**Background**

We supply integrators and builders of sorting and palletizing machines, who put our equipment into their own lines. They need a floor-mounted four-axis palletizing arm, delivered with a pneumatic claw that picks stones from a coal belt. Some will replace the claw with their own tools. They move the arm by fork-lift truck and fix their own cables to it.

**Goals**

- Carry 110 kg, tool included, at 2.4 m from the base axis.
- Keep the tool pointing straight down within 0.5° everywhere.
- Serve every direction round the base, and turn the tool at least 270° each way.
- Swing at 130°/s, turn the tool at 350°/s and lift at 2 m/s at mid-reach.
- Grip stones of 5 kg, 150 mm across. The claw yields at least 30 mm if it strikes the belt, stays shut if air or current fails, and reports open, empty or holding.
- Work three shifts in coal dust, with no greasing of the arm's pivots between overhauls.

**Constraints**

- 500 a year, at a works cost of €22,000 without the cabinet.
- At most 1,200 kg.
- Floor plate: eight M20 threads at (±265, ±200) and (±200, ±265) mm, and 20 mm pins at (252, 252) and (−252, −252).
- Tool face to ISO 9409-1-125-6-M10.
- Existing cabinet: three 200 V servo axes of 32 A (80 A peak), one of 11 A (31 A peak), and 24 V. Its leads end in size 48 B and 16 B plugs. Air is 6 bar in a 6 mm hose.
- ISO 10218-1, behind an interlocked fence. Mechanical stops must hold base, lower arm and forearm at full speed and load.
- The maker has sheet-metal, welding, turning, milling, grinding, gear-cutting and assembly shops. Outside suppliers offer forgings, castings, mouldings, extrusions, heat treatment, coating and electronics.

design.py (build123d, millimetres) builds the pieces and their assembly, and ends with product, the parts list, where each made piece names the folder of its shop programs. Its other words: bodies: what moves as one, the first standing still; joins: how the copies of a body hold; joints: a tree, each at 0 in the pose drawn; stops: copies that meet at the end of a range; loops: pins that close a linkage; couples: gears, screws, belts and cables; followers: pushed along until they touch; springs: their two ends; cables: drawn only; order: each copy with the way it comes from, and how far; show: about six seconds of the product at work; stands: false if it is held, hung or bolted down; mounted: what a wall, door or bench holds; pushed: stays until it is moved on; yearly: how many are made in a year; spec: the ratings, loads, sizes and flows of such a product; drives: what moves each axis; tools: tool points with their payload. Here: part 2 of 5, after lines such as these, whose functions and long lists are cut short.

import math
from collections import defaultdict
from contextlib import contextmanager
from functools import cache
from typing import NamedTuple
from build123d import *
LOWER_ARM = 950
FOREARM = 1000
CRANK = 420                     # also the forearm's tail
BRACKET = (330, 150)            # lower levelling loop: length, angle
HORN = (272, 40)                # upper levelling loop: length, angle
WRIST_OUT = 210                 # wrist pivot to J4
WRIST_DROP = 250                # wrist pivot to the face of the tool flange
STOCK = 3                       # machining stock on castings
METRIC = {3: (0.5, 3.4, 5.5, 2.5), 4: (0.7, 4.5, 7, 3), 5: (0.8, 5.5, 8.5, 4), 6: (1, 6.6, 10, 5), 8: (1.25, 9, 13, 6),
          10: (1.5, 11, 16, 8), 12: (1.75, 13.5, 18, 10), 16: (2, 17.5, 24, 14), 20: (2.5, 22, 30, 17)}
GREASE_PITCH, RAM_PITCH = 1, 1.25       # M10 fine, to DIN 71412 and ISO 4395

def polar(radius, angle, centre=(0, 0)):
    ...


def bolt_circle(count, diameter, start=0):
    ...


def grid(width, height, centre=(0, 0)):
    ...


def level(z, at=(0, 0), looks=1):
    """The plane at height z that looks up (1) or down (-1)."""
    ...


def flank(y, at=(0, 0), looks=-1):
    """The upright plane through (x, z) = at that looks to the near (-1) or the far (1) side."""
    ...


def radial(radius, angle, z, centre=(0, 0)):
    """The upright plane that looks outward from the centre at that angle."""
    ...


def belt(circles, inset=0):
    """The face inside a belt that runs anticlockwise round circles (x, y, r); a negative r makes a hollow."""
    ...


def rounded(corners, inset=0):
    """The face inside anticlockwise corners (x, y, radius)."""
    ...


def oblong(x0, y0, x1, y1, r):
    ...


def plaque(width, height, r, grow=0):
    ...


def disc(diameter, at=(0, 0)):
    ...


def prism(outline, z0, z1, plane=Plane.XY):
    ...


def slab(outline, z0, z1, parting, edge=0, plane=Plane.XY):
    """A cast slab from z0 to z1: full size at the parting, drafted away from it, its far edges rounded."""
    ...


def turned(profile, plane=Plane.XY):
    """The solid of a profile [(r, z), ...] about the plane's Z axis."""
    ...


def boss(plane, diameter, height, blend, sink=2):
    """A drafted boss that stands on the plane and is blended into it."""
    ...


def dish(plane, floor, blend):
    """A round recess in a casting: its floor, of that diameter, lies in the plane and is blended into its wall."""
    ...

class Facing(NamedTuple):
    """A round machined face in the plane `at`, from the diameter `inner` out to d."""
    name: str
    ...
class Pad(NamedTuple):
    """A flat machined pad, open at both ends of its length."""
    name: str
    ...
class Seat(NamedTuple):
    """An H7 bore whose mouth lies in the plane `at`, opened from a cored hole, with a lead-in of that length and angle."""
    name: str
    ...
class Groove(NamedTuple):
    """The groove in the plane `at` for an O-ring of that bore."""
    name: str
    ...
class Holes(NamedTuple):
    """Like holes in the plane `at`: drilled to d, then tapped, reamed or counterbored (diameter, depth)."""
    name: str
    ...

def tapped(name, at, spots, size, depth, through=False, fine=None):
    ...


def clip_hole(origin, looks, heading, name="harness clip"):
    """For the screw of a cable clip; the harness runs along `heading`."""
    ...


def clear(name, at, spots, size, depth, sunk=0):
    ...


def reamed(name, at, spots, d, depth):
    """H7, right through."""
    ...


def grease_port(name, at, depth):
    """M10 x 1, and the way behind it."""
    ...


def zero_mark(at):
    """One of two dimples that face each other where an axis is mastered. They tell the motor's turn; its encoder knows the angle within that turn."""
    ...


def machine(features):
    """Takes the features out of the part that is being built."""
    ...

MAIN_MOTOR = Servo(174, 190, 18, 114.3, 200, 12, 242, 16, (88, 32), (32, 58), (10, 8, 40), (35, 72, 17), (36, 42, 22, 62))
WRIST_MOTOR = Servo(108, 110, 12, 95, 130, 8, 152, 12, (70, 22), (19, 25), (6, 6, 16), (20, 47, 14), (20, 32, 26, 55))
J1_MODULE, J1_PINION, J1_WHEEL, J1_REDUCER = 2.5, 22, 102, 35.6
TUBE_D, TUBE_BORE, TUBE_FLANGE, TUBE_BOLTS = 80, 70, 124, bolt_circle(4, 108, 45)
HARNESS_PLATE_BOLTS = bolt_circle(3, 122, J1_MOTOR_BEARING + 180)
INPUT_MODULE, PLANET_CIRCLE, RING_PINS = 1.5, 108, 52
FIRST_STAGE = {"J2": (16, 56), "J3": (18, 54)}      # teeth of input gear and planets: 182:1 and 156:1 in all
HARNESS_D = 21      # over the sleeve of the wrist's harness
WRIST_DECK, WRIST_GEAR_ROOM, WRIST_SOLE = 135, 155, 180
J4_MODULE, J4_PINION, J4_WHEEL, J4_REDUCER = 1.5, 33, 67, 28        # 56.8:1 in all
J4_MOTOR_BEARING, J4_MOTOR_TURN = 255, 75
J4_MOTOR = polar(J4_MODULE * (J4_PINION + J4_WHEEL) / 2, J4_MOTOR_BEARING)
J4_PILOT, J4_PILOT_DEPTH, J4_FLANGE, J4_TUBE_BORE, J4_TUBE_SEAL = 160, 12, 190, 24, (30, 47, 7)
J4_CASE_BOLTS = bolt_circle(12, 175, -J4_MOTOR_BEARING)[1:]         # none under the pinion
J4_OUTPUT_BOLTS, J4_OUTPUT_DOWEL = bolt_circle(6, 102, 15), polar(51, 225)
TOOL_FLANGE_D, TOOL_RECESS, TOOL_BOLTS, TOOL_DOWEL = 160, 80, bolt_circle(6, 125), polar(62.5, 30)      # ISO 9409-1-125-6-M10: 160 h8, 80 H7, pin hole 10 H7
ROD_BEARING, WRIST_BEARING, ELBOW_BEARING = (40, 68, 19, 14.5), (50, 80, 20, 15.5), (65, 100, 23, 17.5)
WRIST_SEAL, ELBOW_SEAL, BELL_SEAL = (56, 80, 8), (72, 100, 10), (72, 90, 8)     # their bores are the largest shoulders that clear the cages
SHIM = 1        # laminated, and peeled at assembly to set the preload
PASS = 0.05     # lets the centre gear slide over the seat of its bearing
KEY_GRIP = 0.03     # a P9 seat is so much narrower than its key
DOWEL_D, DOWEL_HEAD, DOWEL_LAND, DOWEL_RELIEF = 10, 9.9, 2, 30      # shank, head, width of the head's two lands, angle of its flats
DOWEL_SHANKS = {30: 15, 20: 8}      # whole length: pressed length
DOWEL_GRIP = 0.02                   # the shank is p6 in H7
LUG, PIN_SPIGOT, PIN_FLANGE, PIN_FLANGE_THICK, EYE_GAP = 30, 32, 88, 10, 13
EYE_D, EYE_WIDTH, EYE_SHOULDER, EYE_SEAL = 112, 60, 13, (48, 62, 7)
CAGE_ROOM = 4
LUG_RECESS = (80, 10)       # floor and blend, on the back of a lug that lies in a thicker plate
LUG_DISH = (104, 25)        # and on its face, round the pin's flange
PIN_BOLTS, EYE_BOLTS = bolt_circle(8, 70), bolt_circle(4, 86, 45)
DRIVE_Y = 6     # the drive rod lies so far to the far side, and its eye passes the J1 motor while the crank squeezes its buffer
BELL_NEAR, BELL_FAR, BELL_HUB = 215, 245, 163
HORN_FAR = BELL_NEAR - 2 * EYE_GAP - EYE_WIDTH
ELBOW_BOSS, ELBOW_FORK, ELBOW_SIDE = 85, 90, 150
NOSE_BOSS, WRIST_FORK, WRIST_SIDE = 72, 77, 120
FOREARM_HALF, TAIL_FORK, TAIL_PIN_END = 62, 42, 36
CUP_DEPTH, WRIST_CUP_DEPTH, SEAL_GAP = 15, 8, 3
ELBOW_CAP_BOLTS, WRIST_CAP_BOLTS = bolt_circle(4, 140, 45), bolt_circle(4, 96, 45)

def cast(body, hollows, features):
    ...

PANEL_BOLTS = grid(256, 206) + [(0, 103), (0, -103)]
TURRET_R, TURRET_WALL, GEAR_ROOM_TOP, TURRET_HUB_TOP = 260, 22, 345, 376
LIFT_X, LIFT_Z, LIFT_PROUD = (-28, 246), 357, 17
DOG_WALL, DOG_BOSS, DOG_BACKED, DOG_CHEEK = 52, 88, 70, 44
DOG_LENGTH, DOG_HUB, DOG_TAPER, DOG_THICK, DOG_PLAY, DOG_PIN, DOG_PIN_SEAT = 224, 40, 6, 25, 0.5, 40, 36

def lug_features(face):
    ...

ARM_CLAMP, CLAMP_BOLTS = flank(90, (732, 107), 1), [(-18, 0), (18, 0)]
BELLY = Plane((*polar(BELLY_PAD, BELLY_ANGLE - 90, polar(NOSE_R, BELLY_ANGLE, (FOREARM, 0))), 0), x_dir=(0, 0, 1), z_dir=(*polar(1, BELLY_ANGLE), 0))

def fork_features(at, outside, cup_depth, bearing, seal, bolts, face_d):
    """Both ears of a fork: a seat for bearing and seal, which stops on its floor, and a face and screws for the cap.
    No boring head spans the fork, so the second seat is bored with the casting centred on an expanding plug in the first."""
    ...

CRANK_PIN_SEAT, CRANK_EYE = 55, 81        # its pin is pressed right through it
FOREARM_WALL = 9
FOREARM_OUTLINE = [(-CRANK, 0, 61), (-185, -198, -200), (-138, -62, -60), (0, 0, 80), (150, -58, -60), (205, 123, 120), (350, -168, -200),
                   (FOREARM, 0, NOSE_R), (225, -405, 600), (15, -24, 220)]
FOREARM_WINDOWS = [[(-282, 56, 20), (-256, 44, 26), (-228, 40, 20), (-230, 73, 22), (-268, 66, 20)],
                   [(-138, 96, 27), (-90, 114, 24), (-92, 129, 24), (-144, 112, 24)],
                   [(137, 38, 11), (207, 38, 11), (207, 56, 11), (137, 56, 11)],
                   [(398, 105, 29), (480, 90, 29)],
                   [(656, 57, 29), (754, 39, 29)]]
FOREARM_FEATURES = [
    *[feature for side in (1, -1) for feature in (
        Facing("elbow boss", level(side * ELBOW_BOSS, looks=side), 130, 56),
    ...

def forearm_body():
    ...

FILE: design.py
def forearm_hollows():
    with BuildPart() as room:
        add(slab(belt(FOREARM_OUTLINE, FOREARM_WALL), FOREARM_WALL - FOREARM_HALF, FOREARM_HALF - FOREARM_WALL, 0, 6))
        for x, diameter in ((-CRANK, 170), (0, 104), (FOREARM, 110)):
            add(prism(disc(diameter, (x, 0)), -70, 70), mode=Mode.SUBTRACT)
        add(prism(rounded([(-520, -100, 10), (-250, -100, 10), (-250, 40, 20), (-332, 40, 10), (-332, 120, 10), (-520, 120, 10)]), -TAIL_FORK, TAIL_FORK))
        add(prism(disc(EYE_SEAL[0] - 2, (-CRANK, 0)), TAIL_FORK - STOCK, TAIL_FORK + 1), mode=Mode.SUBTRACT)
        for window in FOREARM_WINDOWS:
            add(slab(belt(window, -1.5), -90, 90, 0))
        add(prism(oblong(115, -30, 215, 30, 25), -25, 40, Plane.XZ))                        # cable way
        add(prism(plaque(2 * FOREARM_HALF, 120, 5), -20, 0, BELLY), mode=Mode.SUBTRACT)     # pad that meets the front buffer
    return [room.part, prism(disc(56), -115, 115), prism(disc(42, (FOREARM, 0)), -105, 105)]


def make_forearm():
    return cast(forearm_body(), forearm_hollows(), FOREARM_FEATURES)


# ---------------------------------------------------------------- rods; the eyes open toward +Z, or each the way that `opens` says
class Rod(NamedTuple):
    length: float
    neck: float         # depth of the shank at the eyes
    waist: float        # and along its middle
    thick: float
    opens: tuple


DRIVE_ROD = Rod(LOWER_ARM, 68, 34, 36, (1, 1))
LOWER_ROD = Rod(LOWER_ARM, 62, 30, 26, (1, 1))
UPPER_ROD = Rod(FOREARM, 56, 24, 22, (1, -1))
ROD_TAPER = 280


def rod_features(rod):
    features = []
    for x, side in zip((0, rod.length), rod.opens):
        face = level(side * EYE_WIDTH / 2, (x, 0), side)
        features += [Facing("cap face", face, EYE_D + 6, 52),
                     Seat("bearing seat", face, ROD_BEARING[1], EYE_WIDTH - EYE_SHOULDER, 52),
                     Seat("seal seat", face.offset(EYE_SHOULDER - EYE_WIDTH), EYE_SEAL[1], CAGE_ROOM + EYE_SEAL[2], 52, lead=0.5),
                     tapped("cap screws", face, EYE_BOLTS, 6, 14)]
    return features


@cache
def rod_body(rod):
    half = [(0, rod.neck / 2, 12), (ROD_TAPER, rod.waist / 2, 1500), (rod.length - ROD_TAPER, rod.waist / 2, 1500), (rod.length, rod.neck / 2, 12)]
    with BuildPart() as part:
        add(slab(rounded([(x, -y, r) for x, y, r in half] + half[::-1]), -rod.thick / 2, rod.thick / 2, 0, 5))
        for x, side in zip((0, rod.length), rod.opens):
            add(slab(disc(EYE_D, (x, 0)), *sorted((side * (EYE_WIDTH / 2 + STOCK), -side * (EYE_WIDTH / 2 + 1))), 0, 6))
            fillet(part.edges(Select.NEW), 6)
    return part.part


def rod_hollows(rod):
    return [slab(disc(55, (x, 0)), -55, 55, 0) for x in (0, rod.length)]


def make_drive_rod():
    return cast(rod_body(DRIVE_ROD), rod_hollows(DRIVE_ROD), rod_features(DRIVE_ROD))


def make_lower_levelling_rod():
    return cast(rod_body(LOWER_ROD), rod_hollows(LOWER_ROD), rod_features(LOWER_ROD))


def make_upper_levelling_rod():
    return cast(rod_body(UPPER_ROD), rod_hollows(UPPER_ROD), rod_features(UPPER_ROD))


# ---------------------------------------------------------------- bellcrank
BELL_REAR, BELL_FRONT, BELL_PARTING = polar(*BRACKET), polar(*HORN), -(BELL_NEAR + BELL_FAR) / 2
# Its bearings are a matched set, back to back, with a ring between the cones and one between the cups; these give the preload, and the nut clamps solid steel.
SET_RING, CUP_SETBACK, CUP_SHOULDER = 7, ELBOW_BEARING[2] - ELBOW_BEARING[3], 97
BELL_CONE = BELL_FAR - CUP_DEPTH - 2 * ELBOW_BEARING[2] - SET_RING
BELL_SHOULDER = BELL_CONE + CUP_SETBACK
BELL_PLATE = 36     # thickness between the lugs
BELL_FLAT, BELL_FLAT_ANGLE, BELL_FLAT_DEPTH = 54, -34, 22       # on the hub: room for the upper rod while the crank squeezes its buffer with the forearm down
BELL_FEATURES = [
    Facing("cap face", level(-BELL_FAR, looks=-1), 166, 82),
    Seat("bearing seat", level(-BELL_FAR, looks=-1), ELBOW_BEARING[1], BELL_FAR - BELL_SHOULDER, 82),
    Seat("room for the cage", level(-BELL_SHOULDER, looks=-1), CUP_SHOULDER, CUP_SETBACK + SEAL_GAP, 82, lead=0),
    Seat("seal seat", level(SEAL_GAP - BELL_CONE, looks=-1), *BELL_SEAL[1:], 82, lead=0.5),
    tapped("cap screws", level(-BELL_FAR, looks=-1), ELBOW_CAP_BOLTS, 6, 14),
    *lug_features(level(-BELL_FAR, BELL_REAR, -1)),
    *lug_features(level(-BELL_NEAR, BELL_FRONT)),
]


@cache
def bellcrank_body():
    far = 2 - BELL_FAR
    near = far + BELL_PLATE
    with BuildPart() as part:
        outline = belt([(0, 0, 86), (*BELL_FRONT, 56), (-15, 195, -100), (*BELL_REAR, 62), (-262, -135, -200)])
        add(slab(outline, far, near, BELL_PARTING, 5))
        add(slab(disc(158), -BELL_FAR - STOCK, BELL_PARTING, BELL_PARTING, 2))
        fillet(part.edges(Select.NEW), 2.5)
        add(boss(level(near), 126, -BELL_HUB - near, 10))
        flat = Rot(0, 0, BELL_FLAT_ANGLE) * oblong(BELL_FLAT, -60, 90, 60, 10)
        add(slab(flat, -BELL_HUB - BELL_FLAT_DEPTH, 1 - BELL_HUB, 1 - BELL_HUB, 5), mode=Mode.SUBTRACT)
        add([dish(level(-BELL_NEAR, BELL_REAR), *LUG_RECESS), dish(level(-BELL_NEAR - 1, BELL_FRONT), *LUG_DISH)], mode=Mode.SUBTRACT)
        add(slab(disc(96, BELL_REAR), -BELL_FAR - STOCK, BELL_PARTING, BELL_PARTING, 2))
        add(slab(disc(96, BELL_FRONT), -BELL_FAR, -BELL_NEAR + STOCK, BELL_PARTING, 2))
    return part.part


def bellcrank_hollows():
    return [slab(disc(85), -275, -145, BELL_PARTING)]


def make_bellcrank():
    return cast(bellcrank_body(), bellcrank_hollows(), BELL_FEATURES)


# ---------------------------------------------------------------- wrist housing; Y is up
WRIST_TOP = Plane((WRIST_OUT, -WRIST_DECK, 0), x_dir=(1, 0, 0), z_dir=(0, 1, 0))
WRIST_UNDER = Plane((WRIST_OUT, -WRIST_SOLE, 0), x_dir=(1, 0, 0), z_dir=(0, -1, 0))
WRIST_MOTOR_FACE = Plane(WRIST_TOP.location * Pos(*J4_MOTOR))
DECK_HALF, MOTOR_PAD, PAD_RECESS, HORN_MIDDLE = 98, 57, 4, -112
HORN_RIM = 6                                # stands round the lug's recess
HORN_NEAR = HORN_FAR - LUG - HORN_RIM
HORN_THICK, CAP_DISH = 46, (120, 25)        # the horn, and the dish in it round the far ear's cap
HORN_BLEND, HORN_FOOT = 30, (100, 210)      # radius between horn and deck, and where it begins and ends
PAD_SIDE = Plane(WRIST_TOP.location * radial(MOTOR_PAD, J4_MOTOR_BEARING, -20, J4_MOTOR).location)
VALVE_BRACKET_BOLTS = [(18, 82), (48, 82)]
WRIST_FEATURES = [
    *fork_features((0, 0), WRIST_SIDE, WRIST_CUP_DEPTH, WRIST_BEARING, WRIST_SEAL, WRIST_CAP_BOLTS, 118),
    *lug_features(level(-HORN_FAR, BELL_FRONT, -1)),
    Facing("reducer face", WRIST_UNDER, 310),
    Seat("reducer pilot", WRIST_UNDER, J4_PILOT, J4_PILOT_DEPTH),
    Seat("gear room", WRIST_UNDER.offset(-J4_PILOT_DEPTH), 108, WRIST_SOLE - WRIST_GEAR_ROOM - J4_PILOT_DEPTH, lead=0),
    Seat("tube seal", WRIST_UNDER.offset(WRIST_GEAR_ROOM - WRIST_SOLE), J4_TUBE_SEAL[1], J4_TUBE_SEAL[2] + 2),
    tapped("case screws", WRIST_UNDER, J4_CASE_BOLTS, 8, 20),
    Seat("way for the tube", WRIST_TOP.offset(STOCK), J4_TUBE_SEAL[0] + 6, 15),
    Facing("motor face", WRIST_MOTOR_FACE, 150),
    Seat("motor pilot", WRIST_MOTOR_FACE, WRIST_MOTOR.spigot, 6, lead=0.5),
    Seat("pinion room", WRIST_MOTOR_FACE.offset(-6), 56, 28.5, lead=0),
    Groove("motor seal", WRIST_MOTOR_FACE, 100),
    tapped("motor screws", WRIST_MOTOR_FACE, WRIST_MOTOR.bolts(J4_MOTOR_TURN), 8, 15)._replace(depth=17),
    grease_port("grease inlet", PAD_SIDE.offset(-PAD_RECESS), 30),     # the outlet is low in the reducer's case
    clip_hole((180, -85, -HORN_NEAR - HORN_THICK), (0, 0, -1), polar(1, -15)),
    tapped("bracket screws", WRIST_TOP.offset(STOCK), VALVE_BRACKET_BOLTS, 6, 15),
]


@cache
def wrist_body():
    heel = [(125, -155, 22), (119, -124, -8), (78, -112, 32)]
    ear = belt([(0, 0, 55), (110, -157, 22), *heel, (110, 10, -52)])
    with BuildPart() as part:
        plan = rounded([(-102, -DECK_HALF, 20), (DECK_HALF, -DECK_HALF, 70), (DECK_HALF, DECK_HALF, 70), (-102, DECK_HALF, 20)])
        add(prism(plan, WRIST_DECK - WRIST_SOLE - STOCK, STOCK, WRIST_TOP))
        pad = Rot(0, 0, J4_MOTOR_BEARING) * rounded([(-20, -MOTOR_PAD - 23, 5), (MOTOR_PAD, -MOTOR_PAD, 12), (MOTOR_PAD, MOTOR_PAD, 12), (-20, MOTOR_PAD, 5)])
        add(prism(pad, WRIST_DECK - WRIST_SOLE - STOCK, STOCK, WRIST_MOTOR_FACE))
        for side in (1, -1):
            low, high = sorted((side * (WRIST_FORK + 2), side * (WRIST_SIDE - 2)))
            add(slab(ear, low, high, side * DECK_HALF, 5))
            low, high = sorted((side * WRIST_FORK, side * (WRIST_SIDE + STOCK)))
            add(slab(disc(114), low, high, side * DECK_HALF, 2))
        horn = belt([(30, 0, 20), (120, -164, 15), (226, -157, 22), (238, -116, -20), (362, -12, -140), (*BELL_FRONT, 55), (38, 128, -90), (52, 55, -20), (22, 23, 23)])
        with BuildPart():
            add(slab(horn, -HORN_NEAR - HORN_THICK, -HORN_NEAR, HORN_MIDDLE, 5))
            add([dish(level(LUG - HORN_FAR, BELL_FRONT), *LUG_RECESS), dish(level(1 - HORN_FAR, BELL_FRONT, -1), *LUG_DISH),
                 dish(level(1 - WRIST_SIDE, looks=-1), *CAP_DISH)], mode=Mode.SUBTRACT)
        add(slab(disc(94, BELL_FRONT), -HORN_FAR - STOCK, HORN_MIDDLE, HORN_MIDDLE, 2))
        add(slab(belt([(163, 74, 14), (203, 72, 12), (199, 102, 16), (175, 111, 14)]), -140, -90, -140), mode=Mode.SUBTRACT)
        with BuildSketch(Plane.YZ.offset(HORN_FOOT[0])):                                    # foot of the horn
            with Locations((STOCK - WRIST_DECK, -HORN_NEAR)):
                Rectangle(HORN_BLEND, HORN_BLEND, align=Align.MIN)
                Circle(HORN_BLEND, align=Align.MIN, mode=Mode.SUBTRACT)
        extrude(amount=HORN_FOOT[1] - HORN_FOOT[0])
        with BuildPart():                                                                   # web between the ears
            add(prism(belt([(22, -78, 8), (115, -168, 8), *heel], 1), -WRIST_FORK - 8, WRIST_FORK + 8))
            add(prism(oblong(42, -55, 92, 55, 15), 60, 200, Plane.XZ), mode=Mode.SUBTRACT)
        pocket, floor = [(16, -68, 9), (74, -128, 12), (89, -118, 12), (50, -54, 9)], WRIST_SIDE - 14
        add(slab(belt(pocket), floor, WRIST_SIDE, WRIST_SIDE, 5), mode=Mode.SUBTRACT)
        add(slab(belt(pocket, 7), floor - 1, floor + 3, floor - 1, 1))                      # plate for the part number
        for y in (-46, 46):                                                                 # ribs round the motor's outer screws
            add(turned([(0, WRIST_DECK - WRIST_SOLE - STOCK), (16, WRIST_DECK - WRIST_SOLE - STOCK), (16, -10), (9, -4), (0, -4)],
                       Plane(WRIST_MOTOR_FACE.location * Rot(0, 0, J4_MOTOR_BEARING) * Pos(abs(y), y))))
        add(prism(plaque(22, 66, 6), -PAD_RECESS, 0, PAD_SIDE), mode=Mode.SUBTRACT)
        split(bisect_by=Plane((95, -185, -55), z_dir=(3, 4, 2)))                            # bevel under the far ear
    return part.part


def wrist_hollows():
    return [prism(disc(WRIST_BEARING[1] - 8), -150, 150)]


def make_wrist_housing():
    return cast(wrist_body(), wrist_hollows(), WRIST_FEATURES)


# ================================================================ turned pieces
LOW, HIGH, LEAD_ANGLE = -1, 1, 20


class Turned(NamedTuple):
    """Steps (diameter, length) outside and inside, from z = start upward; outer corners are chamfered by `edge`.
    Where the outside enters a seal or a press fit it has a lead-in cone instead: `leads` is {(step, LOW or HIGH end): depth}."""
    start: float
    outside: list
    inside: list = ()
    edge: float = 0.5
    features: list = ()
    leads: dict = {}

    def spans(self, steps):
        z = self.start
        return [(d, z, z := z + length) for d, length in steps]

    def contour(self, steps, side=1):
        """Points (r, z) up the outside (1) or the bore (-1)."""
        spans, points = self.spans(steps), []
        for k, (d, z0, z1) in enumerate(spans):
            for end, z in ((LOW, z0), (HIGH, z1)):
                proud = not 0 <= k + end < len(spans) or side * (d - spans[k + end][0]) >= 4 * self.edge + 1
                deep = long = self.edge if d and proud else 0
                if side > 0 and (k, end) in self.leads:
                    deep = self.leads[k, end]
                    long = deep / math.tan(math.radians(LEAD_ANGLE))
                points += ([(d / 2, z - end * long)] + [(d / 2 - side * deep, z)] * bool(deep))[::end]
        return points

    def build(self, *cuts):
        outside = self.contour(self.outside)
        inside = self.contour(self.inside, -1) or [(0, outside[0][1]), (0, outside[-1][1])]
        with BuildPart() as part:
            add(turned(outside + inside[::-1]))
            for cut in cuts:
                add(cut, mode=Mode.SUBTRACT)
            machine(self.features)
        return part.part


def sleeve(outside, bore, length, *ends, lead=1.2):
    """With a lead-in at the `ends` that pass a seal's lip."""
    return Turned(0, [(outside, length)], [(bore, length)], 0.3, leads={(0, end): lead for end in ends})


BACKLASH, KEYWAY_RELIEF = 0.1, 5


def gear_outline(module, teeth):
    """Involute teeth of 20 degrees, one of them centred on +X."""
    pitch, pressure = module * teeth / 2, math.radians(20)
    base, root, tip = pitch * math.cos(pressure), pitch - 1.25 * module, pitch + module

    def half_tooth(r):
        roll = math.acos(min(base / r, 1))
        return math.degrees((math.pi * module / 2 - BACKLASH) / (2 * pitch) + math.tan(pressure) - pressure - math.tan(roll) + roll)

    foot = max(base, root)
    radii = [foot, (foot + tip) / 2, tip]
    edges = []
    for k in range(teeth):
        middle = k * 360 / teeth
        for side in (-1, 1):
            edges.append(Edge.make_three_point_arc(*[polar(r, middle + side * half_tooth(r)) for r in radii]))
            if foot > root:
                edges.append(Edge.make_line(*[polar(r, middle + side * half_tooth(r)) for r in (root, foot)]))
        edges.append(Edge.make_three_point_arc(*[polar(tip, middle + side * half_tooth(tip)) for side in (-1, 0, 1)]))
        gap = 180 / teeth - half_tooth(root)
        edges.append(Edge.make_three_point_arc(*[polar(root, middle + 180 / teeth + side * gap) for side in (-1, 0, 1)]))
    return Face(Wire(edges))


def tooth_gaps(module, teeth, z0, z1):
    return prism(disc(module * (teeth + 6)), z0, z1) - prism(gear_outline(module, teeth), z0, z1)


def keyway_top(motor):
    return motor.shaft[0] / 2 + 0.4 * motor.key[1] + 0.2


def keyway_end(motor):
    return KEYWAY_RELIEF - motor.shaft[1]


def keyed_bore(motor, length):
    """Steps of a blind bore for that motor's shaft: a groove for the slotting tool to run out in, and the seat."""
    return [(math.ceil(2 * keyway_top(motor) + 0.5), KEYWAY_RELIEF), (motor.shaft[0], length - KEYWAY_RELIEF)]


def keyway(motor):
    """DIN 6885 keyway in a hub, on +X."""
    width = motor.key[0]
    return Solid.make_box(keyway_top(motor), width, -keyway_end(motor), Plane((0, -width / 2, keyway_end(motor))))


# ---------------------------------------------------------------- pivots
# In rod eyes and forks the bearings stand face to face: the nut clamps the cones solid, and the shim under the cap sets the preload.
SLIP, SNUG, TIGHT, SPIGOT_PLAY = -0.03, -0.02, 0.02, -0.05
SUPPORT_WASHER = (35, 45, 2.5)      # DIN 988; holds the nut off the cage
SEAL_LEAD, PRESS_LEAD = 1.5, 0.8
PIN_END = [(EYE_SEAL[0], EYE_GAP + EYE_SHOULDER - PIN_FLANGE_THICK), (ROD_BEARING[0] + TIGHT, 2 * ROD_BEARING[2] - 3), (32.6, 3), (35, 12.5)]
STUB_PIN = Turned(-LUG, [(PIN_SPIGOT + SLIP, LUG), (PIN_FLANGE, PIN_FLANGE_THICK), *PIN_END], edge=1, leads={(2, HIGH): SEAL_LEAD, (3, HIGH): PRESS_LEAD},
                  features=[clear("flange screws", level(PIN_FLANGE_THICK), PIN_BOLTS, 6, PIN_FLANGE_THICK, sunk=6),
                            tapped("puller thread", level(-LUG, looks=-1), [(0, 0)], 10, 16)])
# The crank's pin has a shank (s6) that a nut draws home. With the elbow at its limit the rod pulls 27 kN at rated torque and 66 kN at peak:
# 90 and 215 MPa of bending in the pin, 50 and 125 MPa on the crank's bore.
DRIVE_PIN = Turned(-CRANK_EYE - 13, [(50, 15), (47.6, 4), (CRANK_PIN_SEAT + 0.05, CRANK_EYE - 6), (80, PIN_FLANGE_THICK), *PIN_END], edge=1,
                   leads={(2, LOW): PRESS_LEAD, (4, HIGH): SEAL_LEAD, (5, HIGH): PRESS_LEAD})
TAIL_FACE = FOREARM_HALF + 1
TAIL_SHOULDER = TAIL_FACE - DRIVE_Y - EYE_WIDTH / 2 + EYE_SHOULDER
TAIL_PIN = Turned(-PIN_FLANGE_THICK, [(PIN_FLANGE, PIN_FLANGE_THICK), (EYE_SEAL[0] + SLIP, TAIL_SHOULDER - SHIM), (ROD_BEARING[0] + TIGHT, 63), (TAIL_PIN_END + SLIP, 25)], edge=1,
                  leads={(1, HIGH): SEAL_LEAD, (2, HIGH): 1.4},
                  features=[clear("flange screws", level(-PIN_FLANGE_THICK, looks=-1), PIN_BOLTS, 6, PIN_FLANGE_THICK, sunk=6),
                            tapped("puller thread", level(TAIL_SHOULDER + 87), [(0, 0)], 10, 16)])
TAIL_SLEEVE = sleeve(EYE_SEAL[0], ROD_BEARING[0] + 0.1, TAIL_FACE + TAIL_FORK - 1 - TAIL_SHOULDER - 2 * ROD_BEARING[2], LOW, lead=SEAL_LEAD)
EYE_CUP_DEPTH = EYE_WIDTH - EYE_SHOULDER - 2 * ROD_BEARING[2]
EYE_CAP_SPIGOT, EYE_CAP_THICK, CAP_THICK = EYE_CUP_DEPTH - SHIM, 5, 8
EYE_CAP = Turned(-EYE_CAP_SPIGOT, [(ROD_BEARING[1] + SPIGOT_PLAY, EYE_CAP_SPIGOT), (102, CAP_THICK)], [(60, EYE_CAP_SPIGOT + 5), (0, CAP_THICK - 5)],
                 features=[clear("screws", level(CAP_THICK), EYE_BOLTS, 6, CAP_THICK, sunk=3)])
TAIL_EYE_CAP = Turned(-EYE_CAP_SPIGOT, [EYE_CAP.outside[0], (102, EYE_CAP_THICK)], [(EYE_SEAL[1], EYE_CAP_SPIGOT + 2), (EYE_SEAL[0] + 0.5, EYE_CAP_THICK - 2)],
                      features=[clear("screws", level(EYE_CAP_THICK), EYE_BOLTS, 6, EYE_CAP_THICK)])


def pivot_shaft(bearing, seal, head, start, end, relief, nut):
    """The near cone is pressed on its own short seat under the head; the other cones and the forearm slide on (g6), and the nut clamps them at `end`."""
    bore, _, width, _ = bearing
    return Turned(start - head, [(seal[0], head), (bore + TIGHT, width - 1), (bore + SNUG, end - start - width + 1 - relief[1]), relief, nut], edge=1,
                  features=[tapped("puller thread", level(start - head, looks=-1), [(0, 0)], 12, 20)])


ELBOW_CUP, CAP_SPIGOT = ELBOW_SIDE - CUP_DEPTH, CUP_DEPTH - SHIM
ELBOW_CONE = ELBOW_CUP - ELBOW_BEARING[2]
ELBOW_SHAFT = pivot_shaft(ELBOW_BEARING, ELBOW_SEAL, 6, -ELBOW_CUP, BELL_FAR - CUP_DEPTH, (57, 4), (60, 13))
ELBOW_SPACER = sleeve(ELBOW_SEAL[0], ELBOW_BEARING[0] + 0.1, ELBOW_CONE - ELBOW_BOSS, HIGH)
BELLCRANK_SPACER = sleeve(BELL_SEAL[0], ELBOW_BEARING[0] + 0.1, BELL_CONE - ELBOW_CUP, LOW, HIGH)
ELBOW_CAP_D, CAP_LOBE = 150, 10
ELBOW_CAP = Turned(-CAP_SPIGOT, [(ELBOW_BEARING[1] + SPIGOT_PLAY, CAP_SPIGOT), (164, CAP_THICK)], [(90, CAP_SPIGOT), (0, CAP_THICK)],
                   features=[clear("screws", level(CAP_THICK), ELBOW_CAP_BOLTS, 6, CAP_THICK, sunk=4)])
ELBOW_SEAL_RING = Turned(-CAP_SPIGOT, [(ELBOW_BEARING[1] + SPIGOT_PLAY, CAP_SPIGOT), (154, EYE_CAP_THICK)], [(BELL_SEAL[1], CAP_SPIGOT + 2), (BELL_SEAL[0] + 4, EYE_CAP_THICK - 2)], 1,
                         features=[clear("screws", level(EYE_CAP_THICK), ELBOW_CAP_BOLTS, 6, EYE_CAP_THICK)])
BELLCRANK_CAP = Turned(-CUP_DEPTH - CUP_SETBACK, [(ELBOW_BEARING[1] + SPIGOT_PLAY, CUP_DEPTH + CUP_SETBACK), (156, CAP_THICK)],
                       [(CUP_SHOULDER, CUP_SETBACK), (88, CUP_DEPTH), (0, CAP_THICK)], 0.3, ELBOW_CAP.features)

WRIST_CUP = WRIST_SIDE - WRIST_CUP_DEPTH
WRIST_CONE, WRIST_CAP_SPIGOT = WRIST_CUP - WRIST_BEARING[2], WRIST_SIDE - WRIST_CUP - SHIM
WRIST_SHAFT = pivot_shaft(WRIST_BEARING, WRIST_SEAL, 5, -WRIST_CUP, WRIST_CUP, (42.6, 3), (45, 11))
WRIST_SPACER = sleeve(WRIST_SEAL[0], WRIST_BEARING[0] + 0.1, WRIST_CONE - NOSE_BOSS, HIGH, lead=1)
WRIST_CAP = Turned(-WRIST_CAP_SPIGOT, [(WRIST_BEARING[1] + SPIGOT_PLAY, WRIST_CAP_SPIGOT), (110, CAP_THICK)], [(72, WRIST_CAP_SPIGOT + 5), (0, CAP_THICK - 5)],
                   features=[clear("screws", level(CAP_THICK), WRIST_CAP_BOLTS, 6, CAP_THICK, sunk=4)])
STOP_PIN = Turned(2 - DOG_WALL, [(DOG_PIN_SEAT + 0.06, DOG_WALL - 2), (DOG_PIN, DOG_THICK + 2 * DOG_PLAY), (56, 8)], leads={(0, LOW): 1})


def make_stop_pin():
    return STOP_PIN.build()


def make_bellcrank_cap():
    return BELLCRANK_CAP.build()


def make_stub_pin():
    return STUB_PIN.build()


def make_crank_pin():
    return DRIVE_PIN.build()


def make_tail_pin():
    return TAIL_PIN.build()


def make_tail_sleeve():
    return TAIL_SLEEVE.build()


def make_eye_cap():
    return EYE_CAP.build()


def make_tail_eye_cap():
    return TAIL_EYE_CAP.build()


def make_elbow_shaft():
    return ELBOW_SHAFT.build()


def make_elbow_spacer():
    return ELBOW_SPACER.build()


def make_bellcrank_spacer():
    return BELLCRANK_SPACER.build()


def elbow_cap_outline():
    with BuildSketch() as outline:
        Circle(ELBOW_CAP_D / 2, mode=Mode.ADD)
        with Locations(ELBOW_CAP_BOLTS):
            Circle(CAP_LOBE)
        fillet(outline.vertices().filter_by(lambda v: min(abs(v.X), abs(v.Y)) > 1), 6)
    return outline.face()

def make_elbow_cap():
    return ELBOW_CAP.build(prism(disc(180), -1, CAP_THICK + 1) - prism(elbow_cap_outline(), -1, CAP_THICK + 1))


def make_elbow_seal_ring():
    return ELBOW_SEAL_RING.build()


def make_wrist_shaft():
    return WRIST_SHAFT.build()


def make_wrist_spacer():
    return WRIST_SPACER.build()


def make_wrist_cap():
    return WRIST_CAP.build()


# ---------------------------------------------------------------- gears and cable tube
# On the pinion and the input gears z = 0 is the motor's flange face.
SHAFT_SCREW, SHAFT_END, GEAR_MOUTH = -106, -MAIN_MOTOR.shaft[1], -10
INPUT_FACE, PINION_FACE, WHEEL_FACE, WHEEL_Z = 18, 28, 24, 316
INPUT_GEARS = {joint: Turned(SHAFT_SCREW, [(INPUT_MODULE * (teeth + 2), INPUT_FACE), (20, 24), (50, 54)],       # the neck lets the hob run out
                             [(9, SHAFT_END - SHAFT_SCREW), *keyed_bore(MAIN_MOTOR, GEAR_MOUTH - SHAFT_END)], leads={(2, LOW): SEAL_LEAD})
               for joint, (teeth, _) in FIRST_STAGE.items()}
SWIVEL_PINION = Turned(-166, [(J1_MODULE * (J1_PINION + 2), PINION_FACE), (48, 72), (65, 56)],
                       [(15, 166 + SHAFT_SCREW), (9, SHAFT_END - SHAFT_SCREW), *keyed_bore(MAIN_MOTOR, GEAR_MOUTH - SHAFT_END)], leads={(2, LOW): SEAL_LEAD})
WHEEL_BOLTS, WHEEL_DOWEL = bolt_circle(6, 130), polar(65, 30)
WRIST_PINION_FACE, WRIST_SHAFT_SCREW = 14, -29
WRIST_PINION = Turned(WRIST_SHAFT_SCREW - 4, [(J4_MODULE * (J4_PINION + 2), WRIST_PINION_FACE), (34, 13)], [(12, 4), (6.6, 4), *keyed_bore(WRIST_MOTOR, 19)])
CENTRE_GEAR = Turned(0, [(J1_MODULE * (J1_WHEEL + 2), WHEEL_FACE), (108, GEAR_ROOM_TOP - WHEEL_Z - WHEEL_FACE)], [(100 + PASS, GEAR_ROOM_TOP - WHEEL_Z)],
                     features=[clear("screws", level(WHEEL_FACE), WHEEL_BOLTS, 8, WHEEL_FACE, sunk=9),
                               reamed("dowel", level(WHEEL_FACE), [WHEEL_DOWEL], 10, WHEEL_FACE)])
CABLE_TUBE = Turned(0, [(TUBE_FLANGE + SPIGOT_PLAY, 9), (TUBE_D, 197)], [(TUBE_BORE, 206)], edge=1.5, leads={(1, HIGH): 2},
                    features=[clear("screws", level(9), TUBE_BOLTS, 6, 9)])


def input_gear(joint):
    teeth, _ = FIRST_STAGE[joint]
    return INPUT_GEARS[joint].build(tooth_gaps(INPUT_MODULE, teeth, SHAFT_SCREW - 1, SHAFT_SCREW + INPUT_FACE + 1), keyway(MAIN_MOTOR))


def make_j2_input_gear():
    return input_gear("J2")


def make_j3_input_gear():
    return input_gear("J3")


def make_swivel_pinion():
    start = SWIVEL_PINION.start
    return SWIVEL_PINION.build(tooth_gaps(J1_MODULE, J1_PINION, start - 1, start + PINION_FACE + 1), keyway(MAIN_MOTOR))


def make_wrist_pinion():
    start = WRIST_PINION.start
    return WRIST_PINION.build(tooth_gaps(J4_MODULE, J4_PINION, start - 1, start + WRIST_PINION_FACE + 1), keyway(WRIST_MOTOR))


def make_cable_tube():
    return CABLE_TUBE.build()


def make_centre_gear():
    return CENTRE_GEAR.build(tooth_gaps(J1_MODULE, J1_WHEEL, -1, WHEEL_FACE + 1))


# ---------------------------------------------------------------- tool flange, ISO 9409-1-125-6-M10; z = 0 lies on the reducer
J4_OUTPUT_D, J4_OUTPUT = 140, 52
FLANGE_THICK = WRIST_DROP - WRIST_SOLE - J4_OUTPUT
TOOL_FLANGE = Turned(-3, [(TOOL_FLANGE_D + SLIP, FLANGE_THICK + 3)], [(J4_OUTPUT_D, 3), (TOOL_RECESS, FLANGE_THICK)], edge=1,
                     features=[clear("screws", level(FLANGE_THICK), J4_OUTPUT_BOLTS, 10, FLANGE_THICK, sunk=11),
                               tapped("tool screws", level(FLANGE_THICK), TOOL_BOLTS, 10, FLANGE_THICK, through=True),
                               reamed("dowels", level(FLANGE_THICK), [TOOL_DOWEL, J4_OUTPUT_DOWEL], 10, FLANGE_THICK),
                               zero_mark(radial(TOOL_FLANGE_D / 2, 0, 3))])


def make_tool_flange():
    return TOOL_FLANGE.build()


# ================================================================ claw; z = 0 is the tool flange's face, the jaws open along X
ADAPTER_THICK, STEM_D, STEM_STROKE, GUIDE_PLAY = 8, 25, 40, 0.08
BUSH_TOP, HEAD_TOP, HEAD_UNDER, STEM_END, COLUMN_END = -150, -162, -176, -238, -290
JAW_PIVOT, CYLINDER_PIVOT = (48, -302), (75, -195)
JAW_LUG, TIE_RODS = (106, -45), [(55, -76), (80, -135), (93, -195)]      # from the jaw's pivot
TINES, TINE_PITCH, TINE_THICK, CLAW_PIN_D, RAM_STROKE = 6, 28, 6, 10, 30
KNUCKLE = TINE_PITCH - TINE_THICK - 0.6
PIN_GRIP = TINE_PITCH + TINE_THICK
STEM_BOLTS, BUSH_BOLTS, CLEVIS_BOLTS, BAR_BOLTS = bolt_circle(8, 42), bolt_circle(8, 51), grid(76, 18), [(-21, 0), (21, 0)]
SPRING_WIRE, SPRING_D, SPRING_COILS, SPRING_FREE = 3.5, 34, 12, 160
SPRING_FITTED = -BUSH_TOP - ADAPTER_THICK
# Two keys in the stem slide in the bush and carry the torque of J4, with 60 MPa on their flanks at its rating
STEM_KEY, STEM_KEY_DEPTH, STEM_KEY_AT, BUSH_KEYWAYS = (8, 7, 80), 4, -194, (31.6, 8.06)        # DIN 6885
STEM_KEY_SEATS = [radial(STEM_D / 2, angle, STEM_KEY_AT) for angle in (0, 180)]
BUSH_D, BAR_SLOT = 38, (KNUCKLE + 0.1, 14)      # the hinge bar lies in a slot across the column's end
HOSE_WAYS, LEAD_WAY = [polar(33, angle) for angle in (58, 80)], polar(33, 104)        # the sensors' lead passes with its plug on


class PortBox(NamedTuple):
    """A moulded distributor with a row of keyed M8 sockets to IEC 61076-2-104"""
    length: float
    ports: tuple
    bolts: tuple
    width: float = 22
    thick: float = 17

    def sockets(self):
        return tapped("sockets", level(self.thick), [(x, 0) for x in self.ports], 8, 9, fine=1)

    def screws(self):
        return clear("screws", level(self.thick), [(x, 0) for x in self.bolts], 4, self.thick)


SENSOR_BOX, IO_BOX = PortBox(100, (42, 28, 14, 0, -28), (-14, -42)), PortBox(72, (14, 0, -14), (-28, 28))
SENSOR_SEAT = radial(25, 120, -236)
SENSOR_FLAT = Pad("flat for the sensor box", Plane(SENSOR_SEAT.location * Rot(0, 0, 90)), SENSOR_BOX.width, SENSOR_BOX.length + 2, stock=1)

CLAW_ADAPTER = Turned(-ADAPTER_THICK, [(150, ADAPTER_THICK), (TOOL_RECESS + SLIP, 4)], [(STEM_D, ADAPTER_THICK + 4)], features=[
    clear("tool screws", level(0), TOOL_BOLTS, 10, ADAPTER_THICK),
    reamed("dowel", level(0), [(TOOL_DOWEL[0], -TOOL_DOWEL[1])], 10, ADAPTER_THICK),
    tapped("stem screws", level(4), STEM_BOLTS, 6, ADAPTER_THICK + 4, through=True),
    Holes("hose ways", level(4), HOSE_WAYS, 9, ADAPTER_THICK + 4, through=True),
    Holes("lead way", level(4), [LEAD_WAY], 11, ADAPTER_THICK + 4, through=True)])
CLAW_STEM = Turned(STEM_END, [(STEM_D - GUIDE_PLAY, 4 - STEM_END), (55, 6)], features=[
    tapped("stop screw", level(STEM_END, looks=-1), [(0, 0)], 8, 20), clear("head screws", level(10), STEM_BOLTS, 6, 6)])
STEM_WASHER = sleeve(30, 9, 4)
GUIDE_BUSH = Turned(STEM_END, [(BUSH_D - GUIDE_PLAY, HEAD_TOP - STEM_END), (63, BUSH_TOP - HEAD_TOP)], [(STEM_D, BUSH_TOP - STEM_END)], features=[
    clear("screws", level(BUSH_TOP), BUSH_BOLTS, 5, BUSH_TOP - HEAD_TOP)])
CLAW_COLUMN = Turned(COLUMN_END - BAR_SLOT[1], [(52, HEAD_UNDER - COLUMN_END + BAR_SLOT[1]), (92, HEAD_TOP - HEAD_UNDER)],
                     [(32, STEM_END - 1 - COLUMN_END + BAR_SLOT[1]), (BUSH_D, HEAD_TOP - STEM_END + 1)], edge=1, features=[
    tapped("bush screws", level(HEAD_TOP), BUSH_BOLTS, 5, 9.5),
    clear("clevis screws", level(HEAD_TOP), CLEVIS_BOLTS, 6, HEAD_TOP - HEAD_UNDER),
    tapped("bar screws", level(COLUMN_END, looks=-1), BAR_BOLTS, 6, 18),
    SENSOR_FLAT, tapped("sensor box screws", SENSOR_SEAT, SENSOR_BOX.screws().spots, 4, 10, through=True)])
PIN_SHANK, PIN_END_PLAY = CLAW_PIN_D - 0.1, 1        # a bush closes by 0.04 as it is pressed in
CLAW_PIN = Turned(-PIN_GRIP / 2 - PIN_END_PLAY - 3.1, [(PIN_SHANK, 2), (8, 1.1), (PIN_SHANK, PIN_GRIP + PIN_END_PLAY), (16, 3)])
PIVOT_BUSH = sleeve(14.05, CLAW_PIN_D, KNUCKLE)
TINE_SPACER = sleeve(14, 8.5, TINE_PITCH - TINE_THICK)

# The gripping edge is hollow and ends in a hook, which closes under a stone. The rams give 150 N at the tips when open and 100 N when shut.
TINE_TIP = [(40, -82, 60), (65, -138, 200), (80, -200, 40), (69, -237, 2), (114, -203, 25), (104, -128, 150)]
SHORT_TINE = [(26, -38, 10), *TINE_TIP, (70, -48, 25)]
LONG_TINE = [(-19, 4, 12), *TINE_TIP, (94, -78, 25), (131, -44, 13), (4, 20, 12)]
BAR_HIGH = 2 * (COLUMN_END - JAW_PIVOT[1])
# Hinge bar, clevis and rod eye lie in XY with their pins along Z.
BAR_FEATURES = [reamed("bushes", level(KNUCKLE / 2), [(-JAW_PIVOT[0], 0), (JAW_PIVOT[0], 0)], 14, KNUCKLE),
                clear("screws", flank(-BAR_HIGH / 2), BAR_BOLTS, 6, BAR_HIGH, sunk=9)]
CLEVIS_TOP, CLEVIS_SLOT, CLEVIS_ROOT = HEAD_UNDER - CYLINDER_PIVOT[1], 16.4, -18
CLEVIS_FEATURES = [reamed("pin", level(PIN_GRIP / 2), [(0, 0)], CLAW_PIN_D, PIN_GRIP),
                   tapped("screws", flank(CLEVIS_TOP, (-CYLINDER_PIVOT[0], 0), 1), [p for p in CLEVIS_BOLTS if p[0] > 0], 6, 14)]
ROD_EYE_LENGTH = 32
ROD_EYE_FEATURES = [reamed("bush", level(KNUCKLE / 2), [(0, 0)], 14, KNUCKLE),
                    tapped("rod thread", flank(ROD_EYE_LENGTH, looks=1), [(0, 0)], 10, 16, fine=RAM_PITCH)]


def make_claw_adapter():
    return CLAW_ADAPTER.build()


def stem_key_outline(under=0):
    """With `under`, that of the P9 seat that grips it."""
    width, _, length = STEM_KEY
    return belt([(side * (length - width) / 2, 0, (width - under) / 2) for side in (-1, 1)])


def make_stem_key():
    return shaped([prism(stem_key_outline(), -STEM_KEY_DEPTH, STEM_KEY[1] - STEM_KEY_DEPTH)])


def make_claw_stem():
    return CLAW_STEM.build(*[prism(stem_key_outline(KEY_GRIP), -STEM_KEY_DEPTH, 1, at) for at in STEM_KEY_SEATS])


def make_stem_washer():
    return STEM_WASHER.build()


def make_stem_spring():
    return tube(SPRING_D, SPRING_D - 2 * SPRING_WIRE, 0, SPRING_FITTED)


def make_guide_bush():
    return GUIDE_BUSH.build(prism(Face.make_rect(*BUSH_KEYWAYS), STEM_END, BUSH_TOP))


def make_claw_column():
    return CLAW_COLUMN.build(prism(Face.make_rect(60, BAR_SLOT[0]), CLAW_COLUMN.start, COLUMN_END))


def make_claw_pin():
    return CLAW_PIN.build()


def make_pivot_bush():
    return PIVOT_BUSH.build()


def make_tine_spacer():
    return TINE_SPACER.build()


def block(outline, thick, features, *cuts):
    with BuildPart() as part:
        extrude(outline, thick / 2, both=True)
        for cut in cuts:
            add(cut, mode=Mode.SUBTRACT)
        machine(features)
    return part.part


def hinge_bar_outline():
    return belt([(-JAW_PIVOT[0], 0, BAR_HIGH / 2), (JAW_PIVOT[0], 0, BAR_HIGH / 2)])


def clevis_outline():
    return rounded([(-48, 0, 3), (-28, -12, 10), (12, -12, 11), (12, CLEVIS_TOP, 11), (-48, CLEVIS_TOP, 1)])


def rod_eye_outline():
    return rounded([(-11, -11, 10), (11, -11, 10), (11, ROD_EYE_LENGTH, 2), (-11, ROD_EYE_LENGTH, 2)])


def make_hinge_bar():
    return block(hinge_bar_outline(), KNUCKLE, BAR_FEATURES)


def make_clevis():
    return block(clevis_outline(), PIN_GRIP, CLEVIS_FEATURES, Solid.make_box(40, 60, CLEVIS_SLOT, Plane((CLEVIS_ROOT, -30, -CLEVIS_SLOT / 2))))


def make_rod_eye():
    return block(rod_eye_outline(), KNUCKLE, ROD_EYE_FEATURES)


# ================================================================ sheet and plate
class Fold(NamedTuple):
    """A flange folded up square from the base's edge start-end (the base lies to its left). Its outline has x along that edge and y away from the bend."""
    start: tuple
    end: tuple
    outline: Face


class Sheet(NamedTuple):
    thick: float
    base: Face
    folds: list = ()
    features: list = ()

    @property
    def radius(self):
        return 1.5 * self.thick

    def build(self):
        with BuildPart() as part:
            extrude(self.base, self.thick)
            for fold in self.folds:
                edge = Vector(fold.end) - Vector(fold.start)
                out = edge.normalized().cross(Vector(0, 0, 1))
                rim = Plane(fold.start, x_dir=edge, z_dir=out)
                hinge = rim.origin + Vector(0, 0, self.thick + self.radius)
                revolve(rim * Pos(edge.length / 2, self.thick / 2) * Face.make_rect(edge.length, self.thick), Axis(hinge, -edge), 90)
                add(prism(fold.outline, self.radius, self.radius + self.thick, Plane(hinge, x_dir=edge, z_dir=out)))
            machine(self.features)
        return part.part


def pierced(outline, *openings):
    with BuildSketch() as sketch:
        add(outline)
        add(openings, mode=Mode.SUBTRACT)
    return sketch.face()


def tab(length, height, r=4):
    with BuildSketch() as sketch:
        Rectangle(length, height, align=Align.MIN)
        fillet(sketch.vertices().group_by(Axis.Y)[-1], r)
    return sketch.face()


def tine(corners, *features):
    return Sheet(TINE_THICK, pierced(rounded(corners), *[disc(8.4, at) for at in TIE_RODS]), features=features)


def short_tine():
    return tine(SHORT_TINE)


def long_tine():
    return tine(LONG_TINE, reamed("pins", level(TINE_THICK), [(0, 0), JAW_LUG], CLAW_PIN_D, TINE_THICK))


def make_short_tine():
    return short_tine().build()


def make_long_tine():
    return long_tine().build()


def stop_dog():
    """Bends in a crash, after which it is replaced; its taper spreads the bend."""
    taper, r = math.radians(DOG_TAPER), 3
    half = (DOG_HUB - r) / math.cos(taper) - (DOG_LENGTH - r) * math.tan(taper)
    return Sheet(DOG_THICK, pierced(belt([(0, 0, DOG_HUB), (DOG_LENGTH - r, -half, r), (DOG_LENGTH - r, half, r)]), disc(DOG_PIN + 0.5)))


def make_stop_dog():
    return stop_dog().build()


# Fork pockets of hollow section; z = 0 lies on the turret's pads. Their screws and the key come in through the outer wall
POCKET, POCKET_WALL, POCKET_LENGTH = (160, 80), 8, 370
POCKET_BOLTS = [(x - sum(LIFT_X) / 2 + k, 0) for x in LIFT_X for k in (-26, 0, 26)]
POCKET_SCREWS = clear("screws", level(POCKET_WALL), POCKET_BOLTS, 12, POCKET_WALL)


def make_fork_pocket():
    wide, high = POCKET
    along = Plane((0, 0, wide / 2), x_dir=(0, 0, 1), z_dir=(1, 0, 0))
    outside, inside = [prism(plaque(wide - 2 * t, high - 2 * t, 12 - t / 2), -POCKET_LENGTH / 2, POCKET_LENGTH / 2, along) for t in (0, POCKET_WALL)]
    return shaped([outside], [inside], [POCKET_SCREWS, Holes("ways for the screws", level(wide), POCKET_BOLTS, 22, POCKET_WALL, through=True)])


# Guards of the J1 motor: outer faces from the motor's axis, height, middle above its flange, width of the folds
GUARD_SIDE, GUARD_FRONT, GUARD_HIGH, GUARD_MIDDLE, GUARD_FOLD, GUARD_THICK = 129, 134, 215, 133, 40, 2
GUARD_BOLTS = [(22, -55), (22, 55)]
STRAP_BOLTS = grid(2 * (GUARD_SIDE - 28), 50)


def motor_guard():
    bend = 2.5 * GUARD_THICK
    x, y, relief = GUARD_FRONT - bend, GUARD_HIGH / 2 - bend, 2
    base = pierced(Pos(x / 2, 0) * Face.make_rect(x, 2 * y), *[disc(9, at) for at in GUARD_BOLTS])
    front = pierced(tab(2 * (y - relief), GUARD_FOLD - bend), *[disc(5.5, (y - relief + v, GUARD_SIDE - u - bend)) for u, v in STRAP_BOLTS if u > 0])
    rim = tab(x - relief, GUARD_FOLD - bend)
    return Sheet(GUARD_THICK, base, [Fold((0, -y), (x - relief, -y), rim), Fold((x - relief, y), (0, y), rim), Fold((x, relief - y), (x, y - relief), front)])


def guard_strap():
    half = [(42, -20, 20), (78, -42, 8), (112, -42, 5), (112, 42, 5), (78, 42, 8), (42, 20, 20)]
    return Sheet(GUARD_THICK, pierced(rounded(half + [(-x, -y, r) for x, y, r in half]), *[disc(5.5, at) for at in STRAP_BOLTS]))


def make_motor_guard():
    return motor_guard().build()


def make_guard_strap():
    return guard_strap().build()


CLAMP_EDGE, CLAMP_REACH, CLAMP_TIE = 22, 62, 21        # from its screws to its bend, in to the harness, and along to each tie


def cable_clamp():
    """Two reach in through windows of the forearm, and one into the lower arm's fork; the harness is strapped to their slots."""
    base = pierced(Pos(-35, -CLAMP_EDGE) * tab(70, 36, 12), *[disc(9, at) for at in CLAMP_BOLTS])
    slots = [Pos(35 + x, CLAMP_REACH - 1.5 * GUARD_THICK + y) * plaque(9, 4, 1.5) for x, y in grid(2 * CLAMP_TIE, HARNESS_D - 3)]
    return Sheet(GUARD_THICK, base, [Fold((-35, -CLAMP_EDGE), (35, -CLAMP_EDGE), pierced(tab(70, CLAMP_REACH + 12), *slots))])


def make_cable_clamp():
    return cable_clamp().build()


HARNESS_PLATE_THICK = 3


def harness_plate():
    """Stands over the cable tube; its grommet grips the cables, so that they twist only below it"""
    outline = belt([circle for x, y in HARNESS_PLATE_BOLTS for circle in ((x, y, 10), (0, 0, 48))])
    return Sheet(HARNESS_PLATE_THICK, pierced(outline, disc(TUBE_BORE), *[disc(6.6, at) for at in HARNESS_PLATE_BOLTS]))


def make_harness_plate():
    return harness_plate().build()


# The valve's bracket stands on the wrist; x and y are measured from J4.
VALVE_WALL, VALVE_AT, VALVE_BOLTS, BRACKET_THICK = 61, (112, 75), [(0, -20), (0, 20)], 3
IO_BOX_AT = (75, 76)        # on its far side


def valve_bracket():
    bend = 2.5 * BRACKET_THICK
    y = VALVE_WALL + bend
    with BuildSketch() as upright:
        Polygon((0, 0), (54, 0), (54, 16), (134, 16), (134, 200), (38, 200), (38, 120), (0, 60), align=None)
        fillet(upright.vertices().filter_by(lambda v: v.Y > 1), 6)
        with Locations(shifted(shifted(VALVE_BOLTS, VALVE_AT) + shifted([(0, v) for v in IO_BOX.bolts], IO_BOX_AT), (-6, -bend))):
            Circle(2.25, mode=Mode.SUBTRACT)
    return Sheet(BRACKET_THICK, pierced(Pos(6, y) * tab(54, 24, 8), *[disc(6.6, at) for at in VALVE_BRACKET_BOLTS]), [Fold((6, y), (60, y), upright.face())])


def make_valve_bracket():
    return valve_bracket().build()


# Connector panel at the rear of the base
PANEL_THICK = 4


class Socket(NamedTuple):
    """A bulkhead housing: its place on the panel, and the sizes of flange, cut-out and screw pattern."""
    at: tuple
    flange: tuple
    opening: tuple
    bolts: tuple
    screw: int


POWER_SOCKET = Socket((-32, 48), (165, 90), (120, 82), (148, 70), 6)        # Han 48 B
SIGNAL_SOCKET = Socket((82, 32), (43, 113), (35, 86), (32, 103), 4)         # Han 16 B; neither plug fits the other's socket
BATTERY_AT, BATTERY_BOLTS, BOARD_AT, BOARD_BOLTS, AIR_AT, EARTH_AT = (-62, -46), grid(86, 86), (24, -42), grid(62, 42), (92, -42), (85, -76)
BOARD_SIZE, BOARD_THICK, BOARD_LIFT, BOARD_SOCKETS = (70, 50), 1.6, 10, 24


def shifted(spots, by):
    return [(x + by[0], y + by[1]) for x, y in spots]


def connector_panel():
    openings = [*[disc(6.6, at) for at in PANEL_BOLTS], *[Pos(*socket.at) * plaque(*socket.opening, 2) for socket in (POWER_SOCKET, SIGNAL_SOCKET)],
                Pos(*BATTERY_AT) * oblong(-38, -38, 38, 38, 6), disc(14.5, AIR_AT)]
    face = level(PANEL_THICK)
    return Sheet(PANEL_THICK, pierced(oblong(-138, -113, 138, 113, 12), *openings), features=[
        *[tapped("socket screws", face, grid(*socket.bolts, socket.at), socket.screw, PANEL_THICK, through=True) for socket in (POWER_SOCKET, SIGNAL_SOCKET)],
        tapped("battery screws", face, shifted(BATTERY_BOLTS, BATTERY_AT), 4, PANEL_THICK, through=True),
        tapped("board pillars", face, shifted(BOARD_BOLTS, BOARD_AT), 3, PANEL_THICK, through=True),
        tapped("earth screw", face, [EARTH_AT], 6, PANEL_THICK, through=True)])


def make_connector_panel():
    return connector_panel().build()


def make_battery_board():
    return Sheet(BOARD_THICK, pierced(Face.make_rect(*BOARD_SIZE), *[disc(3.2, at) for at in BOARD_BOLTS])).build()


# ================================================================ bought parts
def rod(d, z0, z1, at=(0, 0), plane=Plane.XY):
    return prism(disc(d, at), z0, z1, plane)


def tube(outside, bore, z0, z1):
    return turned([(bore / 2, z0), (outside / 2, z0), (outside / 2, z1), (bore / 2, z1)])


def hexagon(flats, z0, z1):
    return prism(Face(Wire.make_polygon(bolt_circle(6, flats / math.cos(math.pi / 6)))), z0, z1)


def octagon(flats, corner, z0, z1):
    a, b = flats / 2, flats / 2 - corner
    return prism(rounded([(x, y, 3) for x, y in ((a, -b), (a, b), (b, a), (-b, a), (-a, b), (-a, -b), (-b, -a), (b, -a))]), z0, z1)


def shaped(solids, cuts=(), features=()):
    with BuildPart() as part:
        add(solids)
        for cut in cuts:
            add(cut, mode=Mode.SUBTRACT)
        machine(features)
    return part.part


def shank(size, length):
    return [(0, -length), (size / 2 - 0.6, -length), (size / 2, 0.6 - length), (size / 2, 0)]


def make_cap_screw(size, length):
    _, _, head, key = METRIC[size]
    return shaped([turned([*shank(size, length), (head / 2, 0), (head / 2, 0.9 * size), (head / 2 - 0.09 * size, size), (0, size)])], [hexagon(key, 0.45 * size, size)])


def make_button_screw(size, length):
    head, key, high = {5: 9.5}.get(size, 1.75 * size), {5: 3, 6: 4, 8: 5, 10: 6}[size], 0.55 * size
    with BuildPart() as part:
        with BuildSketch(Plane.XZ):
            with BuildLine():
                side = Polyline((0.42 * size, high), (0, high), *shank(size, length), (head / 2, 0), (head / 2, 0.15 * high))
                RadiusArc(side @ 1, side @ 0, -0.6 * head)
            make_face()
        revolve(axis=Axis.Z)
        add(hexagon(key, 0.4 * high, high), mode=Mode.SUBTRACT)
    return part.part


def make_nut(size, flats, high):
    return shaped([hexagon(flats, 0, high)], [rod(size, 0, high)])


def make_lock_nut(size):
    """ISO 10511, with a nylon insert."""
    flats, high, overall = {4: (7, 3.2, 5), 5: (8, 4.7, 6.2), 6: (10, 5.2, 7), 8: (13, 6.8, 9.2)}[size]
    return shaped([make_nut(size, flats, high), turned([(size / 2, high), (0.47 * flats, high), (0.4 * flats, overall), (size / 2, overall)])])


SHIMS = {"Eye shim": (60, 67.8), "Elbow shim": (90, 99.8), "Wrist shim": (72, 79.8), "Tail shim": (40.2, 45)}        # bore, outside
BONDED_SEAL = (8.7, 14, 1)


def make_washer(bore, outside, thick):
    return tube(outside, bore, 0, thick)


def make_dowel(length):
    """Its head stands on z = 0, with the lands along Y."""
    pressed, slope = DOWEL_SHANKS[length], math.tan(math.radians(DOWEL_RELIEF))
    tip = (math.sqrt(DOWEL_HEAD ** 2 - DOWEL_LAND ** 2) + DOWEL_LAND / slope) / 2
    with BuildPart() as part:
        add(Turned(-pressed, [(DOWEL_D + DOWEL_GRIP, pressed), (DOWEL_HEAD, length - pressed)], edge=1).build())
        with BuildSketch():
            Circle(DOWEL_D)
            Polygon((tip * slope, 0), (0, tip), (-tip * slope, 0), (0, -tip), align=None, mode=Mode.SUBTRACT)
        extrude(amount=length, mode=Mode.SUBTRACT)
    return part.part


def make_key(motor, under=0):
    """With `under`, the P9 seat that grips it."""
    width, height, length = motor.key
    middle = 4 - motor.shaft[1] + length / 2
    ends = [(0, middle + side * (length - width) / 2, (width - under) / 2) for side in (-1, 1)]
    return shaped([prism(belt(ends), motor.shaft[0] / 2 - 0.6 * height, motor.shaft[0] / 2 + 0.4 * height, Plane.YZ)])


LOCKNUTS = {"KM7": (35, 1.5, 52, 8), "KM9": (45, 1.5, 65, 10), "KM10": (50, 1.5, 70, 11), "KM12": (60, 2, 80, 11)}      # sizes of DIN 981: thread, pitch, outside, width


def make_locknut(name):
    size, _, outside, width = LOCKNUTS[name]
    return shaped([turned([(size / 2, 0), (outside / 2 - 4, 0), (outside / 2, 2.3), (outside / 2, width), (size / 2, width)])],
                  [Rot(0, 0, a) * Solid.make_box(4, 6, width, Plane((outside / 2 - 2.5, -3, 0))) for a in range(45, 360, 90)])


def raceway(bearing, z):
    """The radius of the cup's track at that height; the cup's thick end is at the top."""
    bore, outside, width, cup = bearing
    return bore / 2 + (0.55 + 0.25 * (width - z) / cup) * (outside - bore) / 2


def make_cone(bearing):
    """Inner ring and rollers of a tapered roller bearing."""
    bore, outside, width, cup = bearing
    large, small = (bore / 2 + share * (outside - bore) / 2 for share in (0.45, 0.22))
    low, high = width - cup + 0.5, width - 1.5
    return turned([(bore / 2, 0), (large, 0), (large, low), *[(raceway(bearing, z) - 0.02, z) for z in (low, high)], (small, high), (small, width), (bore / 2, width)])


def make_cup(bearing):
    _, outside, width, cup = bearing
    return turned([(outside / 2, width - cup), *[(raceway(bearing, z), z) for z in (width - cup, width)], (outside / 2, width)])


def make_ball_ring(inner):
    """A ring of the 61820 ball bearing."""
    track = [(56.25 - 0.02 * inner + r, z) for r, z in ((0, 0), (0, 4), (2, 6.5), (0, 9), (0, 13))]
    rim = 50 if inner else 62.5
    return turned([(rim, 0), *track, (rim, 13)])


def make_lip_seal(bore, outside, width):
    r, big = bore / 2, outside / 2
    return turned([(r + 1, 0), (big, 0), (big, width), (big - 1.5, width), (big - 1.5, 1.5), (r + 2.2, 1.5), (r + 1.8, width - 1), (r, width - 1), (r, width - 2)])


def make_o_ring(bore, cord):
    with BuildPart() as part:
        Torus((bore + cord) / 2, cord / 2)
    return part.part
